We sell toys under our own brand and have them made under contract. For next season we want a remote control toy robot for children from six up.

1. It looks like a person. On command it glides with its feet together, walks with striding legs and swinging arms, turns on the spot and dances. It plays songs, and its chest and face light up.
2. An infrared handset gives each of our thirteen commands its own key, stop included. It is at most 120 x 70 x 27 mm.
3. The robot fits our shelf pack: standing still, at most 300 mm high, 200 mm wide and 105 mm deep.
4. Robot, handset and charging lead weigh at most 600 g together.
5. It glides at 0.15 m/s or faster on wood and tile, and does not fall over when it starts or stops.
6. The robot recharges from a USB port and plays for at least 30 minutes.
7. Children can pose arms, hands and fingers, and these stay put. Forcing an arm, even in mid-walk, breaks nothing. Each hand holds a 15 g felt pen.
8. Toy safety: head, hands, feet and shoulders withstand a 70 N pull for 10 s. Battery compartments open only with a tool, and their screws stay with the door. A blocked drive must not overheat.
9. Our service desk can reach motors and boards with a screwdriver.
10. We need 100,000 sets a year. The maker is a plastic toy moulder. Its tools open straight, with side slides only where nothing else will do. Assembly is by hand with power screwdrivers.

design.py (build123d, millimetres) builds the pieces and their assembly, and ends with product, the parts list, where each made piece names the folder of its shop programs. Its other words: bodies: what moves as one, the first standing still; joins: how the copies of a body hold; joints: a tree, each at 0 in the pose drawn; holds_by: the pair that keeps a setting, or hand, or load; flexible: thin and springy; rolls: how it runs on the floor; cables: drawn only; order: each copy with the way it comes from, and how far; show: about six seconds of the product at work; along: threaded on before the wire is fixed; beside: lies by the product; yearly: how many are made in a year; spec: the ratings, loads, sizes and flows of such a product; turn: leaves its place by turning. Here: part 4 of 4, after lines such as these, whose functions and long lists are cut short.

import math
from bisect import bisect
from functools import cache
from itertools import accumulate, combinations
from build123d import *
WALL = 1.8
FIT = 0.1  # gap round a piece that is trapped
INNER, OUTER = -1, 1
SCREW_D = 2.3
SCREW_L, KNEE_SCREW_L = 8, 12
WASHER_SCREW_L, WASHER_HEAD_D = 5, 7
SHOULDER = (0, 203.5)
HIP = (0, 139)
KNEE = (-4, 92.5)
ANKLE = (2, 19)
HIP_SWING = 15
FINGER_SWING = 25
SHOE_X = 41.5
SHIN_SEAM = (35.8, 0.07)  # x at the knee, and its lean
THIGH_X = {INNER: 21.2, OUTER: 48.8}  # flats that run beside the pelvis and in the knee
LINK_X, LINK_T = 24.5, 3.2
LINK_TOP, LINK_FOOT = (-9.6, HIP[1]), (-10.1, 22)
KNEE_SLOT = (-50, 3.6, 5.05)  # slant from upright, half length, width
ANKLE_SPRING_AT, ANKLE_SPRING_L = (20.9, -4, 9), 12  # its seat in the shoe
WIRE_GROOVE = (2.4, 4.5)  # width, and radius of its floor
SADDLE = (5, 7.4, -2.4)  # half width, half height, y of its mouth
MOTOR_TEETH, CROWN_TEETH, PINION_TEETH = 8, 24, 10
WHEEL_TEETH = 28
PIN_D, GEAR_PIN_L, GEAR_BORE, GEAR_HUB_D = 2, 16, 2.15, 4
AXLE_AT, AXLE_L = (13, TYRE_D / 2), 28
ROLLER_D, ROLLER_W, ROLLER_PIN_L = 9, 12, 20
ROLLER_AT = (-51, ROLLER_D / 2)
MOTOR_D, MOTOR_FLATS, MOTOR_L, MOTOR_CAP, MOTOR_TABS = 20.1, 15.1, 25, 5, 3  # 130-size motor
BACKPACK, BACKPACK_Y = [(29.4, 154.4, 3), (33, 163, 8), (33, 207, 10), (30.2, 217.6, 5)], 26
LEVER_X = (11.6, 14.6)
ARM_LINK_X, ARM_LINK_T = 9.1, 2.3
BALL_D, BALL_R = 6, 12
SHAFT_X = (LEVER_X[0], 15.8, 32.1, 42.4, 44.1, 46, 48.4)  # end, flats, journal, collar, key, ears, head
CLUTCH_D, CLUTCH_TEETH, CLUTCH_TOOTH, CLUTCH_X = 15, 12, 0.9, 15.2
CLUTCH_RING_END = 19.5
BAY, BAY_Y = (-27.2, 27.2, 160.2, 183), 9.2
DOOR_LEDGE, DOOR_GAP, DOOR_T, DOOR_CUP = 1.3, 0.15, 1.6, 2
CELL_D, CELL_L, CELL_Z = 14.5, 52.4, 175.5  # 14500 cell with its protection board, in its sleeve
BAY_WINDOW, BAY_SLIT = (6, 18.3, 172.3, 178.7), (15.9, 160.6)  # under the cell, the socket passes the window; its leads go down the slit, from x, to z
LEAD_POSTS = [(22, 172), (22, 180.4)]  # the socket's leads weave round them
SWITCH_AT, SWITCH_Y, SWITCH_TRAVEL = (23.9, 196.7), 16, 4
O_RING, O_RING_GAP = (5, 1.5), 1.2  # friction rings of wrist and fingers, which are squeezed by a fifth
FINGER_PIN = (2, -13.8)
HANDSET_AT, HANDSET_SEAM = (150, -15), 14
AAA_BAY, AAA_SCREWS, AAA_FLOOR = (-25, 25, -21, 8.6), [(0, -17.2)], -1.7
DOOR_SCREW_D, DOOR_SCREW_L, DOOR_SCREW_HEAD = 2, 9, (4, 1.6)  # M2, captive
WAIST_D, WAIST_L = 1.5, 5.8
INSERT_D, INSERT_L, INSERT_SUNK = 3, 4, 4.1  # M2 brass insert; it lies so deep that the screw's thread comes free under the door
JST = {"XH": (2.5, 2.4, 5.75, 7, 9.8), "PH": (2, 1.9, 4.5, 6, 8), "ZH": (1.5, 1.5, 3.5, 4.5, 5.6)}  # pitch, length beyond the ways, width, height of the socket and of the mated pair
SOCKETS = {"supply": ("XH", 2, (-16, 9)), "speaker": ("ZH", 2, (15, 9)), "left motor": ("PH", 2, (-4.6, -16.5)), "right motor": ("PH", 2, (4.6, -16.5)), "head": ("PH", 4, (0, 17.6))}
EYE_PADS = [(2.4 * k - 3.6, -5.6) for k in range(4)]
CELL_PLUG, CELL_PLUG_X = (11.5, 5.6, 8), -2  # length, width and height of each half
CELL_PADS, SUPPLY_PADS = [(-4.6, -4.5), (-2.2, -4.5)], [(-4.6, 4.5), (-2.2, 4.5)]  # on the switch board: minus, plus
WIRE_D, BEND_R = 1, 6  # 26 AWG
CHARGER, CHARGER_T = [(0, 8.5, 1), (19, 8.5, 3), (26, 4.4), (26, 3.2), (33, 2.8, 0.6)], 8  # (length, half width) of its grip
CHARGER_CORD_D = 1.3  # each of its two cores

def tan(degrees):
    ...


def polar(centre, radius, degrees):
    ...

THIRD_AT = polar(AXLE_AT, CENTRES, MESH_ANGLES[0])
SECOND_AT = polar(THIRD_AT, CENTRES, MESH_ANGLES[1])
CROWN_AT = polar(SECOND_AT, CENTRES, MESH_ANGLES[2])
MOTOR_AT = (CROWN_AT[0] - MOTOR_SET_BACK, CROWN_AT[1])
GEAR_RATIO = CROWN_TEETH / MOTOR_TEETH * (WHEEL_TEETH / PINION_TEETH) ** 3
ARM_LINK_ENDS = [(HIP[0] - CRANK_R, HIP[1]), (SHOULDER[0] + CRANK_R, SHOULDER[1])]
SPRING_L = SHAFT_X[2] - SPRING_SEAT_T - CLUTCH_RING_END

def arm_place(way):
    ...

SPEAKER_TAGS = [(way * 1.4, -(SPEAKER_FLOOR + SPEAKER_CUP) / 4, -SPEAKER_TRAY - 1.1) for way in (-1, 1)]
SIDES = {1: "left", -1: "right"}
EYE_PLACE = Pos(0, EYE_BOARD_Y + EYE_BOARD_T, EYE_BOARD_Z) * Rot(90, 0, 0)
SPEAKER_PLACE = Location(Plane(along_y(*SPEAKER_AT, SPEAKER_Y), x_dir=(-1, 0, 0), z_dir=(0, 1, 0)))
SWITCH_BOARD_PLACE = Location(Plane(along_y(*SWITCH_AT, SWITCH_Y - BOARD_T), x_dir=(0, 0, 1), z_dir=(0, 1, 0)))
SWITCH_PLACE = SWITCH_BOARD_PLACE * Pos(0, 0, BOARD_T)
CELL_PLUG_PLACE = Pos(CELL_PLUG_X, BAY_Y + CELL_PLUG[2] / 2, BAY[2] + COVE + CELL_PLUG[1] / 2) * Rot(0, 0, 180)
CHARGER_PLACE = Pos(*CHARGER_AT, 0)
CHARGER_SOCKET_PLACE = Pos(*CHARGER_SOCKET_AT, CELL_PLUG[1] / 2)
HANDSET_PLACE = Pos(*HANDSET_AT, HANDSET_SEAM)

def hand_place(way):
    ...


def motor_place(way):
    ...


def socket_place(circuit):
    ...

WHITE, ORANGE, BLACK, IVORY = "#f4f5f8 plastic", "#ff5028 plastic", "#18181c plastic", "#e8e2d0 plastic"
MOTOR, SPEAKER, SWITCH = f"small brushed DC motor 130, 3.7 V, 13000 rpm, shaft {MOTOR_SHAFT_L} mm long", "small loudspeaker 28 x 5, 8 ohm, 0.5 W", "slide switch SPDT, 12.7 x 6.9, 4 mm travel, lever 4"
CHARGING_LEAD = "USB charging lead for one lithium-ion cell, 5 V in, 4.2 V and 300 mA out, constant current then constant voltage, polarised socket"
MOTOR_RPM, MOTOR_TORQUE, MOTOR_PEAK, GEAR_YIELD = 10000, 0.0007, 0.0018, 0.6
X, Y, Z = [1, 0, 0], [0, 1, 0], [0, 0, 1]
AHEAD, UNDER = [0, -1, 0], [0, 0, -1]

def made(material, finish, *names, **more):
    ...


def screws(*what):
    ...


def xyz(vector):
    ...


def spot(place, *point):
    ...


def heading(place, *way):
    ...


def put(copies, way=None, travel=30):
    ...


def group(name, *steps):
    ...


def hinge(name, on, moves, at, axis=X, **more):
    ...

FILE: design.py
def lead(colour, *points, d=WIRE_D):
    """A wire along straight runs between corners (body, place), each rounded to BEND_R or as widely as its runs allow."""
    spots = [Vector(p) for _, p in points]
    runs = [b - a for a, b in zip(spots, spots[1:])]
    room = [run.length * (0.95 if k in (0, len(runs) - 1) else 0.48) for k, run in enumerate(runs)]
    ways = [run.normalized() for run in runs]
    through = [(points[0][0], spots[0], ways[0])]
    for k in range(1, len(runs)):
        leg = min(room[k - 1], room[k], BEND_R * tan(ways[k - 1].get_angle(ways[k]) / 2))
        through += [(points[k][0], spots[k] - ways[k - 1] * leg, ways[k - 1]), (points[k][0], spots[k] + ways[k] * leg, ways[k])]
    through.append((points[-1][0], spots[-1], ways[-1]))
    return {"d": d, "finish": f"{colour} pvc", "through": [[body, xyz(p), xyz(way)] for body, p, way in through]}


def on(body, *points):
    return [(body, p) for p in points]


def into_plug(circuit, pin):
    """The last corner and the end of a wire in a plug of the main board."""
    series, ways, _ = SOCKETS[circuit]
    pitch, *_, mated = JST[series]
    return [spot(socket_place(circuit), pitch * (pin - (ways + 1) / 2), 0, mated + rise) for rise in (4.6, 0)]


def one_side(way):
    """The bodies, joints, leads and order of assembly of one leg and one arm."""
    side, k = SIDES[way], 1 if way > 0 else 2
    thigh_, shin_, shoe_, link, crank, rod, ring, arm_, hand, grip = (f"{side} {name}" for name in ("thigh", "shin", "shoe", "leg link", "shoulder crank", "arm link", "clutch ring", "arm", "hand", "fingers"))
    axles = [f"{side} {name}" for name in ("wheels", "third gear", "second gear", "crown gear", "motor")]
    own = lambda *names: [f"{name}-{k}" for name in names]
    halves = lambda *names: [f"{side.title()} {name}-1" for name in names]
    several = lambda name, count: [f"{name}-{count * (k - 1) + n + 1}" for n in range(count)]
    fixed = lambda *what: screws(*(f"{side} {name}" for name in what))
    at = lambda x, axis: [way * x, *axis]
    out, inward, left, right, behind = [way, 0, 0], [-way, 0, 0], X, [-1, 0, 0], heading(arm_place(way), *Y)
    link_x, rod_x, ball_x, cover = LINK_X + LINK_T / 2, ARM_LINK_X + ARM_LINK_T / 2, sum(LEVER_X) / 2, heading(hand_place(way), *Y)
    wheels, tyres, pins = several("Wheel", 2), several("Tyre", 2), several("Gear pin", 3)
    wrist_ring, finger_ring = several("Friction ring", 2)
    swing, (spring_x, spring_y, spring_z) = [-HIP_SWING, HIP_SWING], ANKLE_SPRING_AT
    leads = []
    for pin, colour in ((1, "red"), (2, "black")):
        up = 3 - 2 * pin
        tag = spot(motor_place(way), up * MOTOR_D * 0.33, 0, -MOTOR_L - MOTOR_TABS + 0.2)
        x, z, y, groove, beside = 30.4 + 0.55 * up, 25 + 0.6 * up, 0.55 * up, HIP[1] - WIRE_GROOVE[1] - 0.65, SADDLE[0] + 2 - 0.55 * up
        corner, end = into_plug(f"{side} motor", pin)
        leads.append(lead(colour, *on(shoe_, tag, at(x, tag[1:]), at(x, (-39.5, z - 0.6)), at(x, (1.5, z))), *on(shin_, at(x, (1.5, 74)), at(x, (0.4, KNEE[1]))),
                          *on(thigh_, at(x, (2.4, 108)), at(x, (2.4, 119)), at(27, (y, 126.6)), at(27, (y, groove)), at(ball_x, (y, groove))),
                          *on("torso", at(beside, (y, 131.6)), at(beside, (7.6, 133.4)), at(beside, (7.6, 148)), (end[0], 5.8, 160), (end[0], 5.8, 183), (*corner[:2], 183), corner, end)))
    return {
        "bodies": {thigh_: halves("thigh inner", "thigh outer") + own("Hip trim", "Hip crank") + fixed("thigh", "hip", "hip pin"),
                   shin_: halves("shin inner", "shin outer") + fixed("shin"),
                   shoe_: halves("shoe inner", "shoe outer") + own("Instep band left", "Instep band right", "Gear case", "Gear case lid", "Motor", "Roller pin", "Ankle spring") + pins + fixed("shoe", "gear case", "link"),
                   axles[0]: own("Axle", "Output gear") + wheels + tyres, axles[1]: own("Third gear"), axles[2]: own("Second gear"), axles[3]: own("Crown gear"),
                   axles[4]: own("Motor shaft", "Motor pinion"), f"{side} roller": own("Roller"), link: own("Leg link"), rod: own("Arm link"),
                   crank: own("Shoulder crank") + fixed("shoulder pin"), ring: own("Clutch ring"),
                   arm_: halves("shoulder front", "shoulder back", "arm front", "arm back") + own("Shoulder cap", "Shoulder shaft", "Clutch spring") + fixed("shoulder", "arm", "shaft"),
                   hand: own("Palm", "Palm cover") + [wrist_ring, finger_ring] + fixed("hand"), grip: own("Fingers")},
        # Each half of the band is cemented to its own half of the shoe, which still opens. The axle is knurled under its gear; the tyres are stretched on.
        # The wheels slide onto the axle's flats, and ribs in the closed shoe keep them there.
        "joins": [[*own("Hip trim"), *halves("thigh outer"), "stake"], *([part, *halves(f"shoe {half}"), "glue"] for part, half in zip(own("Instep band left", "Instep band right"), ("outer", "inner")[::way])), [*own("Motor pinion", "Motor shaft"), "press"],
                  [*own("Output gear", "Axle"), "press"], *([*pair, "press"] for pair in zip(tyres, wheels))],
        # The hip has no motor: the foot's wheels drag it along
        # Knee, ankle, links and arm swing only follow the hip; their ranges are what its two stops leave them.
        "joints": [hinge(f"{side} hip", "torso", thigh_, at(THIGH_X[INNER], HIP), range=swing, holds_by="load"),
                   hinge(f"{side} knee", thigh_, shin_, at(SHIN_SEAM[0], KNEE), range=[-6, 5.5]),
                   hinge(f"{side} ankle", shin_, shoe_, at(SHOE_X, ANKLE), range=[-8.7, 9.7]),
                   hinge(link, "torso", link, at(link_x, LINK_TOP), range=[-12, 11.8]),
                   *(hinge(name, shoe_, name, at(SHOE_X, centre)) for name, centre in zip(axles, (AXLE_AT, THIRD_AT, SECOND_AT, CROWN_AT))),
                   hinge(axles[4], shoe_, axles[4], at(SHOE_X, MOTOR_AT), Y), hinge(f"{side} roller", shoe_, f"{side} roller", at(SHOE_X, ROLLER_AT)),
                   hinge(rod, thigh_, rod, at(rod_x, ARM_LINK_ENDS[0]), range=[-15, 16]),
                   hinge(f"{side} arm swing", "torso", crank, at(ball_x, SHOULDER), range=[-14, 17]),
                   hinge(f"{side} shoulder", crank, arm_, at(SHAFT_X[2], SHOULDER), holds_by=own("Clutch ring", "Shoulder crank")),
                   {"name": f"{side} clutch", "type": "slide", "on": arm_, "moves": ring, "at": at(CLUTCH_RING_END, SHOULDER), "axis": out, "range": [0, CLUTCH_TOOTH]},
                   hinge(f"{side} wrist", arm_, hand, spot(arm_place(way), 0, 0, 0), heading(arm_place(way), *Z), holds_by=[wrist_ring, *halves("arm front")]),
                   hinge(grip, hand, grip, spot(hand_place(way), FINGER_PIN[0], 0, FINGER_PIN[1]), [-c for c in cover], range=[0, FINGER_SWING], holds_by=[finger_ring, *own("Fingers")])],
        "stops": [*({"joint": f"{side} hip", "at": end, "between": halves("thigh inner") + own("Hip cheek")} for end in swing),
                  *({"joint": grip, "at": end, "between": own("Fingers", "Palm")} for end in (0, FINGER_SWING))],
        "loops": [{"between": [link, shoe_], "at": at(link_x, LINK_FOOT), "axis": X},
                  {"between": [link, shin_], "at": at(link_x, KNEE), "axis": X, "type": "slot", "along": [0, *polar((0, 0), 1, 90 - KNEE_SLOT[0])]},
                  {"between": [rod, crank], "at": at(rod_x, ARM_LINK_ENDS[1]), "axis": X},
                  {"between": ["rocker", thigh_], "at": at(ball_x, (BALL_R, HIP[1])), "axis": Y, "type": "slot", "along": [way * BALL_R, -ball_x, 0]}],
        "couples": [{"follows": follows, "drive": drive, "ratio": ratio, "between": own(*pair)} for follows, drive, ratio, pair in zip(
            axles[1:], axles, (*[-WHEEL_TEETH / PINION_TEETH] * 3, -CROWN_TEETH / MOTOR_TEETH),
            (("Third gear", "Output gear"), ("Second gear", "Third gear"), ("Crown gear", "Second gear"), ("Motor pinion", "Crown gear")))],
        "followers": [{"joint": f"{side} clutch", "between": own("Clutch ring", "Shoulder crank"), "toward": -1}],
        "springs": [{"copy": f"Clutch spring-{k}", "from": [ring, at(CLUTCH_RING_END, SHOULDER)], "to": [arm_, at(CLUTCH_RING_END + SPRING_L, SHOULDER)]},
                    {"copy": f"Ankle spring-{k}", "from": [shoe_, at(spring_x, (spring_y, spring_z))], "to": [shin_, at(spring_x, (spring_y + ANKLE_SPRING_L, spring_z))]}],
        "drives": [{"joint": axles[0], "by": own("Motor", "Motor shaft"), "rated": round(MOTOR_TORQUE * GEAR_RATIO * GEAR_YIELD, 3),
                    "peak": round(MOTOR_PEAK * GEAR_RATIO * GEAR_YIELD, 3), "speed": round(6 * MOTOR_RPM / GEAR_RATIO)}],
        "tools": [{"on": f"Palm-{k}", "at": spot(hand_place(way), -10.5, 0, -15), "payload_kg": 0.015}],
        "cables": leads,
        "order": [
            group(f"{side} drive",
                  group(f"{side} motor", put(own("Motor", "Motor shaft")), put(own("Motor pinion"), Y, 10)),
                  group(f"{side} axle", put(own("Axle")), put(own("Output gear"), left)),
                  put(own("Gear case")), put(pins, right), put(f"@{side} axle", right), put(own("Third gear"), right), put(own("Second gear"), right),
                  put(f"@{side} motor", right), put(own("Crown gear"), right), put(own("Gear case lid"), right), put(fixed("gear case"), right),
                  put(wheels[0], left), put(tyres[0], left), put(wheels[1], right), put(tyres[1], right)),
            group(f"{side} outer thigh", put(halves("thigh outer")), put(own("Hip trim"), out)),
            group(f"{side} hand", put(own("Palm")), put(finger_ring, cover), put(own("Fingers"), cover), put(own("Palm cover"), cover), put(fixed("hand"), cover),
                  put(wrist_ring, heading(hand_place(way), *Z), 10)),
            group(f"{side} forearm", put(halves("arm front")), put(f"@{side} hand", behind), put(halves("arm back"), behind), put(fixed("arm"), behind)),
            group(f"{side} arm", put(halves("shoulder front")), put(f"@{side} forearm", Y, 60), put(own("Shoulder cap", "Shoulder shaft"), Y), put(halves("shoulder back"), Y), put(fixed("shoulder"), Y),
                  *(put(own(name), inward) for name in ("Clutch spring", "Clutch ring", "Shoulder crank")), put(fixed("shaft"), inward)),
            group(f"{side} inner shin", put(halves("shin inner")), put(own("Ankle spring"), AHEAD, 10)),
            # The link is laid on its three pegs in the open leg. The motor's plug goes through thigh and cheek before the crank does, whose groove then takes the leads.
            group(f"{side} side", put(halves("shoe inner")), put(f"@{side} inner shin", out, 60), put(halves("thigh inner"), out, 50), put(own("Hip cheek"), inward),
                  put(own("Leg link"), out, 40), put(fixed("link"), out), put(f"@{side} drive", out, 50), put(own("Roller pin"), out), put(own("Roller"), out),
                  put(own("Hip crank"), inward, 40), put(f"@{side} outer thigh", out, 40), put(fixed("thigh", "hip"), inward, 50),
                  put(halves("shin outer"), out, 50), put(fixed("shin"), inward), put(halves("shoe outer"), out, 50), put(fixed("shoe"), inward, 40),
                  *({"put": own(f"Instep band {part}"), "path": [[0, 0, 14], [0, -50, 0]]} for part in ("left", "right")), put(own("Arm link"), inward), put(f"@{side} arm", out, 60),
                  put(fixed("hip pin", "shoulder pin"), inward))]}


LEFT, RIGHT = one_side(1), one_side(-1)


def both(key):
    return LEFT[key] + RIGHT[key]


def trunk_leads():
    """The leads inside torso and head. Each one to the main board has a loop, so that it can be plugged in with the halves apart."""
    leads = []
    for pole, colour, cell_pad, supply_pad in zip((-1, 1), ("black", "red"), CELL_PADS, SUPPLY_PADS):
        # Cell and socket each have some 60 mm of free lead, so the pair is lifted out of the bay and parted in the hands.
        plug_end, socket_end = (spot(CELL_PLUG_PLACE, way * CELL_PLUG[0], 0, 0.55 * pole) for way in (-1, 1))
        fold, over = (BACKPACK_Y - 3.2 - 0.55 * pole, CELL_Z - 6 - 0.4 * pole), BAY_Y + CELL_PLUG[2] + 3.6
        turn, low, high = plug_end[0] + 3.8, plug_end[2] - 1.3, plug_end[2] + 2.4
        leads.append(lead(colour, *on("torso", (1 - CELL_L / 2, *fold), (-15, *fold), (-4, over, high), (turn, over, high), (turn, *plug_end[1:]), plug_end)))
        turn, x, y = socket_end[0] - 3.8, (BAY_SLIT[0] + BAY_WINDOW[1]) / 2, 3.6 - 0.55 * pole
        pad_in, pad_out = (spot(SWITCH_BOARD_PLACE, *at, 0) for at in (cell_pad, supply_pad))
        weave = [(u + way * 3.1, y, v) for (u, v), way in zip(LEAD_POSTS, (1, -1))]
        leads.append(lead(colour, *on("torso", socket_end, (turn, *socket_end[1:]), (turn, over, low), (x, over, low), (x, y, low), *weave, (pad_in[0], y, pad_in[2]), pad_in)))
        corner, end = into_plug("supply", (3 - pole) // 2)
        leads.append(lead(colour, *on("torso", pad_out, (pad_out[0], y, pad_out[2]), (pad_out[0], y, 172 - pole), (end[0] + 4, corner[1], 172 - pole), corner, end)))
    for pin, tag in enumerate(SPEAKER_TAGS, 1):
        start, (corner, end) = spot(SPEAKER_PLACE, *tag), into_plug("speaker", pin)
        leads.append(lead("blue", *on("torso", start, (start[0], 10, start[2]), (-6, -2.4, 184.6 + 1.2 * pin), (-20 - pin, 1, 170 + pin), (-28 - pin, 1, 180), corner, end)))
    for pin, (colour, at) in enumerate(zip(("red", "yellow", "green", "black"), EYE_PADS), 1):
        start, (corner, end) = spot(EYE_PLACE, *at, 0), into_plug("head", 5 - pin)
        leads.append(lead(colour, *on("torso", start, (start[0], 1, start[2]), (end[0], 1, 214), (end[0], 5.8, 204), (end[0], 5.8, 193), (*corner[:2], 193), corner, end)))
    return leads


def charger_core(pole):
    aside, low = pole * (CHARGER_CORD_D + FIT) / 2, CHARGER_CORD_D / 2 + 0.2
    start, end = spot(CHARGER_PLACE, CHARGER[-1][0], -aside, CHARGER_T / 2), spot(CHARGER_SOCKET_PLACE, CELL_PLUG[0], aside, 0)
    far = start[0] + 22 + aside
    return lead("black", *on("torso", start, (start[0] + 5, *start[1:]), (far, start[1], low), (far, end[1], low), (end[0] + 20, end[1], low), (end[0] + 5, *end[1:]), end), d=CHARGER_CORD_D)


PLUGS, BOARD_SOCKETS = ([f"{name}-1", f"{name}-2", *(f"{circuit} {name.lower()}-1" for circuit in ("Supply", "Speaker", "Head"))] for name in ("Plug", "Socket"))
CONTACTS = [f"Contact {kind}-{k}" for kind in ("plate", "spring") for k in (1, 2)]
SPEAKER_PARTS = [f"Speaker {part}-1" for part in ("basket", "cone", "gasket", "terminals")]
DOOR_FITTINGS = {(door, name): [copy.replace("Door screw", name) for copy in screws(door)] for door in ("door", "handset door") for name in ("Retainer", "Insert")}
TO_WINDOW = [sum(BAY_WINDOW[:2]) / 2 - CELL_PLUG_X + CELL_PLUG[0] / 2, 0, sum(BAY_WINDOW[2:]) / 2 - CELL_PLUG_PLACE.position.Z]

product = {
    "name": "Infrared walking and gliding toy robot",
    "yearly": 100000,
    "pieces": {
        **made("ABS", WHITE, "Torso front", "Torso back", "Battery door", "Head front", "Head back", "Hip cheek", "Hip saddle", "Handset top", "Handset bottom", "Handset door",
               *(f"{side.title()} {part} {half}" for side in SIDES.values() for part in ("shoulder", "arm") for half in ("front", "back")),
               *(f"{side.title()} {part} {half}" for side in SIDES.values() for part in ("thigh", "shin", "shoe") for half in ("inner", "outer"))),
        **made("ABS", ORANGE, "Shoulder cap", "Instep band left", "Instep band right"),
        **made("ABS", ORANGE, "Chest plate", "Hip trim", set=True),
        **made("ABS", "#ffb81c plastic", "Chest lens"),  # translucent
        **made("PC", BLACK, "Visor"),  # smoked: it passes infrared and the eye lamps
        **made("ABS", BLACK, "Crest", "Ear cap", "Palm", "Palm cover", "Fingers"),
        **made("acetal (POM)", IVORY, "Gear case", "Gear case lid", "Motor pinion", "Second gear", "Output gear", "Wheel", "Roller", "Hip crank", "Shoulder crank"),
        **made("acetal (POM)", WHITE, "Shoulder shaft"),
        **made("PA6-GF30", WHITE, "Leg link", "Rocker", "Arm link"),
        **made("PA6", IVORY, "Crown gear", "Third gear", "Clutch ring"),
        **made("rubber NR", "black rubber", "Tyre"),
        **made("silicone", "#1c5fd6 plastic", "Key mat"),  # each key sinks by KEY_TRAVEL and bridges its pads with carbon ink; the keys have no joints
        **made("cold-heading steel C10C", "nickel", "Axle"),
        **made("spring steel", "steel", "Clutch spring", "Ankle spring"),
        **made("FR4", "green", "Main board", "Eye board", "Switch board", "Key board"),
        "Screw": {"bought": f"TAPPING {SCREW_D}x{SCREW_L}", "finish": "blackened steel"},
        "Washer screw": {"bought": f"washer-head tapping screw {SCREW_D} x {WASHER_SCREW_L}", "material": "steel", "finish": "zinc steel", "grams": 0.4,
                         "threads": [{"male": True, "d": SCREW_D, "pitch": -1, "from": [0, 0, 0], "to": [0, 0, -WASHER_SCREW_L]}]},
        "Knee screw": {"bought": f"TAPPING {SCREW_D}x{KNEE_SCREW_L}", "finish": "blackened steel"},
        "Door screw": {"bought": f"captive pan head screw M{DOOR_SCREW_D} x {DOOR_SCREW_L} with waisted shank", "material": "steel", "finish": "zinc steel", "grams": 0.28,
                       "threads": [{"male": True, "d": DOOR_SCREW_D, "pitch": 0.4, "from": [0, 0, -WAIST_L], "to": [0, 0, -DOOR_SCREW_L]}]},
        "Retainer": {"bought": f"nylon retaining washer for M{DOOR_SCREW_D}", "material": "PA6", "finish": IVORY, "grams": 0.006, "flexible": True},
        "Insert": {"bought": f"INSERT M{DOOR_SCREW_D}x{INSERT_L}"},
        "Gear pin": {"bought": f"ISO2338 {PIN_D}x{GEAR_PIN_L}"},
        "Roller pin": {"bought": f"ISO2338 {PIN_D}x{ROLLER_PIN_L}"},
        "Friction ring": {"bought": f"ORING {O_RING[0]}x{O_RING[1]}"},
        "Motor": {"bought": MOTOR, "material": "steel", "finish": "zinc steel", "grams": 16.6},
        "Motor shaft": {"bought": MOTOR, "material": "steel", "finish": "steel", "grams": 0.27},
        "Speaker basket": {"bought": SPEAKER, "material": "zinc steel", "finish": "zinc steel", "grams": 5.2},
        "Speaker cone": {"bought": SPEAKER, "material": "polyester film", "finish": "black", "grams": 0.16, "flexible": True},
        "Speaker gasket": {"bought": SPEAKER, "material": "grey board", "finish": "grey", "grams": 0.08},
        "Speaker terminals": {"bought": SPEAKER, "material": "epoxy board with solder pads", "finish": "green", "grams": 0.03},
        "Power switch": {"bought": SWITCH, "material": "zinc steel", "finish": "zinc steel", "grams": 1.54},
        "Switch lever": {"bought": SWITCH, "material": "pom", "finish": BLACK, "grams": 0.3},
        "Cell": {"bought": "lithium-ion cell 14500, 3.7 V, 600 mAh, with protection board, PTC thermistor and leads", "material": "steel in a pvc sleeve", "finish": "grey plastic", "grams": 19},
        "Cell plug": {"bought": "wire-to-wire plug, polarised, 2 ways, 3 A", "material": "PA6", "finish": BLACK, "grams": 0.6},
        "Cell socket": {"bought": "wire-to-wire socket, polarised, 2 ways, 3 A", "material": "PA6", "finish": BLACK, "grams": 0.4},
        "Charger": {"bought": CHARGING_LEAD, "material": "pvc", "finish": BLACK, "grams": 5},
        "Charger shell": {"bought": CHARGING_LEAD, "material": "steel", "finish": "nickel", "grams": 1.6},
        "Charger socket": {"bought": CHARGING_LEAD, "material": "PA6", "finish": BLACK, "grams": 0.4},
        **{f"{title} {part}".strip().capitalize(): {"bought": f"JST {SOCKETS[circuit][0]} {kind}, {SOCKETS[circuit][1]} ways, {amps} A", "material": "PA6", "finish": IVORY, "grams": grams}
           for title, circuit, amps, grams in (("", "left motor", 2, 0.14), ("Supply", "supply", 3, 0.26), ("Speaker", "speaker", 1, 0.07), ("Head", "head", 2, 0.28))
           for part, kind in (("socket", "board socket"), ("plug", "plug"))},
        "Emitter": {"bought": "LED 5", "finish": "clear"},  # infrared, 940 nm
        "Handset cell": {"bought": "CELL AAA"},
        "Contact plate": {"bought": "AAA battery contact plate with solder tail", "material": "spring steel", "finish": "nickel", "grams": 0.25},
        "Contact spring": {"bought": "AAA battery contact spring with solder tail", "material": "spring steel", "finish": "nickel", "grams": 0.3, "flexible": True},
    },
    "bodies": {"torso": ["Torso front-1", "Torso back-1"], "rocker": ["Rocker-1"], "switch": ["Switch lever-1"], **LEFT["bodies"], **RIGHT["bodies"]},
    "joins": [["Chest plate-1", "Torso front-1", "stake"], ["Power switch-1", "Switch board-1", "solder"], ["Cell plug-1", "Cell socket-1", "press"],  # the plug also latches
              *([copy, shell_, "press"] for door, shell_ in (("door", "Torso back-1"), ("handset door", "Handset bottom-1")) for copy in DOOR_FITTINGS[door, "Insert"]),
              *([*pair, "snap"] for door in ("door", "handset door") for pair in zip(DOOR_FITTINGS[door, "Retainer"], screws(door))),
              *([part, "Key board-1", "solder"] for part in ("Emitter-1", *CONTACTS)),
              *([socket_, "Main board-1", "solder"] for socket_ in BOARD_SOCKETS), *([*pair, "press"] for pair in zip(PLUGS, BOARD_SOCKETS)), *both("joins")],
    "joints": [*both("joints"), hinge("rocker", "torso", "rocker", [0, BALL_R, HIP[1]], Y, range=[-13.4, 13.4]),
               {"name": "power", "type": "slide", "on": "torso", "moves": "switch", "at": spot(SWITCH_PLACE, 0, 0, 0), "axis": Z, "range": [0, SWITCH_TRAVEL], "holds_by": ["Switch lever-1", "Power switch-1"]}],
    **{key: both(key) for key in ("stops", "loops", "couples", "followers", "springs", "drives", "tools")},
    "rolls": {"along": AHEAD, "wheels": [["left wheels", "Tyre-1", "Tyre-2"], ["right wheels", "Tyre-3", "Tyre-4"], ["left roller", "Roller-1"], ["right roller", "Roller-2"]]},
    # VBAT, 3.0 to 4.2 V: from the protected cell through its plug, a resettable fuse and the 3 A switch to the main board; 0.7 A running, 2 A with both motors stalled.
    # Charging, 4.2 V and 300 mA: the cell is unplugged and put on the USB lead, whose plug holds the charger and ends the charge.
    # +3V0, 60 mA: from the regulator on the main board, for the controller, the sound memory, the receiver, the home sensor and the lamps.
    # Left and right motor: a bridge each, by a red and a black lead through hip, knee and ankle. A resistor holds a stall to 1 A; the controller senses it and ends it in 0.3 s, and a fuse stands behind that.
    # They have no brake or encoder. A reflective sensor on the main board sees the left arm link's flag, and so which foot is ahead: the controller trims and parks the legs by it.
    # Speaker: a pulse-width stage on VBAT, 0.4 W at most, by two blue leads. Eye lamps and infrared receiver: the controller, by four leads through the neck.
    # Stop: the power switch cuts VBAT, and the handset's middle key ends any move. Handset: 3 V, pulses of 80 mA from two AAA cells.
    "cables": [*both("cables"), *trunk_leads(), charger_core(-1), charger_core(1)],
    # Gears, pins, hip cranks and the pivots of legs and links get silicone grease as they are laid in; clutch teeth, O-rings and tyres stay dry.
    "order": [
        *both("order"),
        group("head", put("Head front-1"), put("Visor-1", AHEAD), put("Eye board-1", Y), put(screws("eye board"), Y), put(["Crest-1", "Ear cap-1", "Ear cap-2"], Y, 40), put("Head back-1", Y), put(screws("head"), Y)),
        group("board", put("Main board-1"), put(BOARD_SOCKETS, Y)),
        group("plate", put("Chest plate-1"), put("Chest lens-1", Y)),
        group("switch", put("Switch board-1"), put(["Power switch-1", "Switch lever-1"], Y)),
        group("key board", put("Key board-1"), put("Emitter-1", UNDER)),
        group("handset", put("Handset bottom-1"), put(DOOR_FITTINGS["handset door", "Insert"], UNDER), put("@key board", Z), put(screws("key board"), Z), put(CONTACTS, UNDER), put("Key mat-1", Z), put("Handset top-1", Z), put(screws("handset"), UNDER),
              put(["Handset cell-1", "Handset cell-2"], UNDER), put(DOOR_FITTINGS["handset door", "Retainer"], UNDER),
              {"put": ["Handset door-1"], "turn": {"at": spot(HANDSET_PLACE, 0, AAA_BAY[3] + DOOR_LEDGE, WALL - HANDSET_SEAM), "axis": X, "angle": 12}, "path": [[0, -3, -0.6], [0, 0, -20]]},
              put(screws("handset door"), UNDER)),
        put("Torso back-1"), put(DOOR_FITTINGS["door", "Insert"], Y), put(SPEAKER_PARTS, AHEAD), put(screws("speaker"), AHEAD), put("@switch", AHEAD), put(screws("switch board"), AHEAD),
        {"put": ["Cell socket-1"], "path": [TO_WINDOW, [0, -30, 0]]},  # it hangs on the switch board's leads, and goes from inside through the window
        put("Rocker-1", AHEAD), put("Hip saddle-1", AHEAD), put(screws("saddle"), AHEAD), put("@left side", AHEAD, 70), put("@right side", AHEAD, 70), put("@head", AHEAD, 50),
        # All leads are plugged in while the chest lies open beside the back.
        group("chest", put("Torso front-1"), put("@plate", AHEAD), put("@board", Y), put(screws("main board"), Y), put(PLUGS, Y)),
        put("@chest", AHEAD, 60), put(screws("torso"), Y, 40),
        put("Cell-1", Y), {"put": ["Cell plug-1"], "path": [[8.7, 0, 0], [0, 30, 0]]},
        put(DOOR_FITTINGS["door", "Retainer"], Y),  # each lies on its insert, and snaps onto the screw's waist when that is first driven
        {"put": ["Battery door-1"], "turn": {"at": [0, BACKPACK_Y - WALL, BAY[3] + DOOR_LEDGE], "axis": X, "angle": 12}, "path": [[0, 0.6, -3], [0, 20, 0]]},
        put(screws("door"), Y), put("@handset", Z), put(["Charger-1", "Charger shell-1", "Charger socket-1"], Z)],
    "show": [{"move": {"power": SWITCH_TRAVEL}, "seconds": 0.2}, {"light": True, "seconds": 0.3}, {"move": {"roll": 90}, "seconds": 1},
             *({"move": {"left hip": HIP_SWING * (-1) ** step, "roll": 90 + 28 * step}, "seconds": 0.6} for step in range(1, 5)),
             {"move": {"left hip": 0, "roll": 216}, "seconds": 0.4},
             {"move": {"left shoulder": -60, "right shoulder": -60, "left wrist": 90, "right wrist": -90, "left fingers": FINGER_SWING, "right fingers": FINGER_SWING}, "seconds": 1},
             {"move": {"roll": 60}, "seconds": 1}],
    "beside": ["Handset bottom-1", "Charger-1", "Charger socket-1"],
    # The mass is an estimate: 400 g for the robot, 60 g for its handset and 10 g for the charging lead.
    # The loads are the 70 N pull of the toy standards, on a hand, a foot and the head, and sideways on a shoulder.
    "spec": {"grams": 470, "size": [None, None, 264], "volts": 3.7,
             "loads": [{"on": copy, "newtons": 70, "way": way} for copy, way in (("Palm-1", heading(arm_place(1), *UNDER)), ("Left shoe outer-1", UNDER), ("Head front-1", Z), ("Shoulder shaft-1", X))]},
}
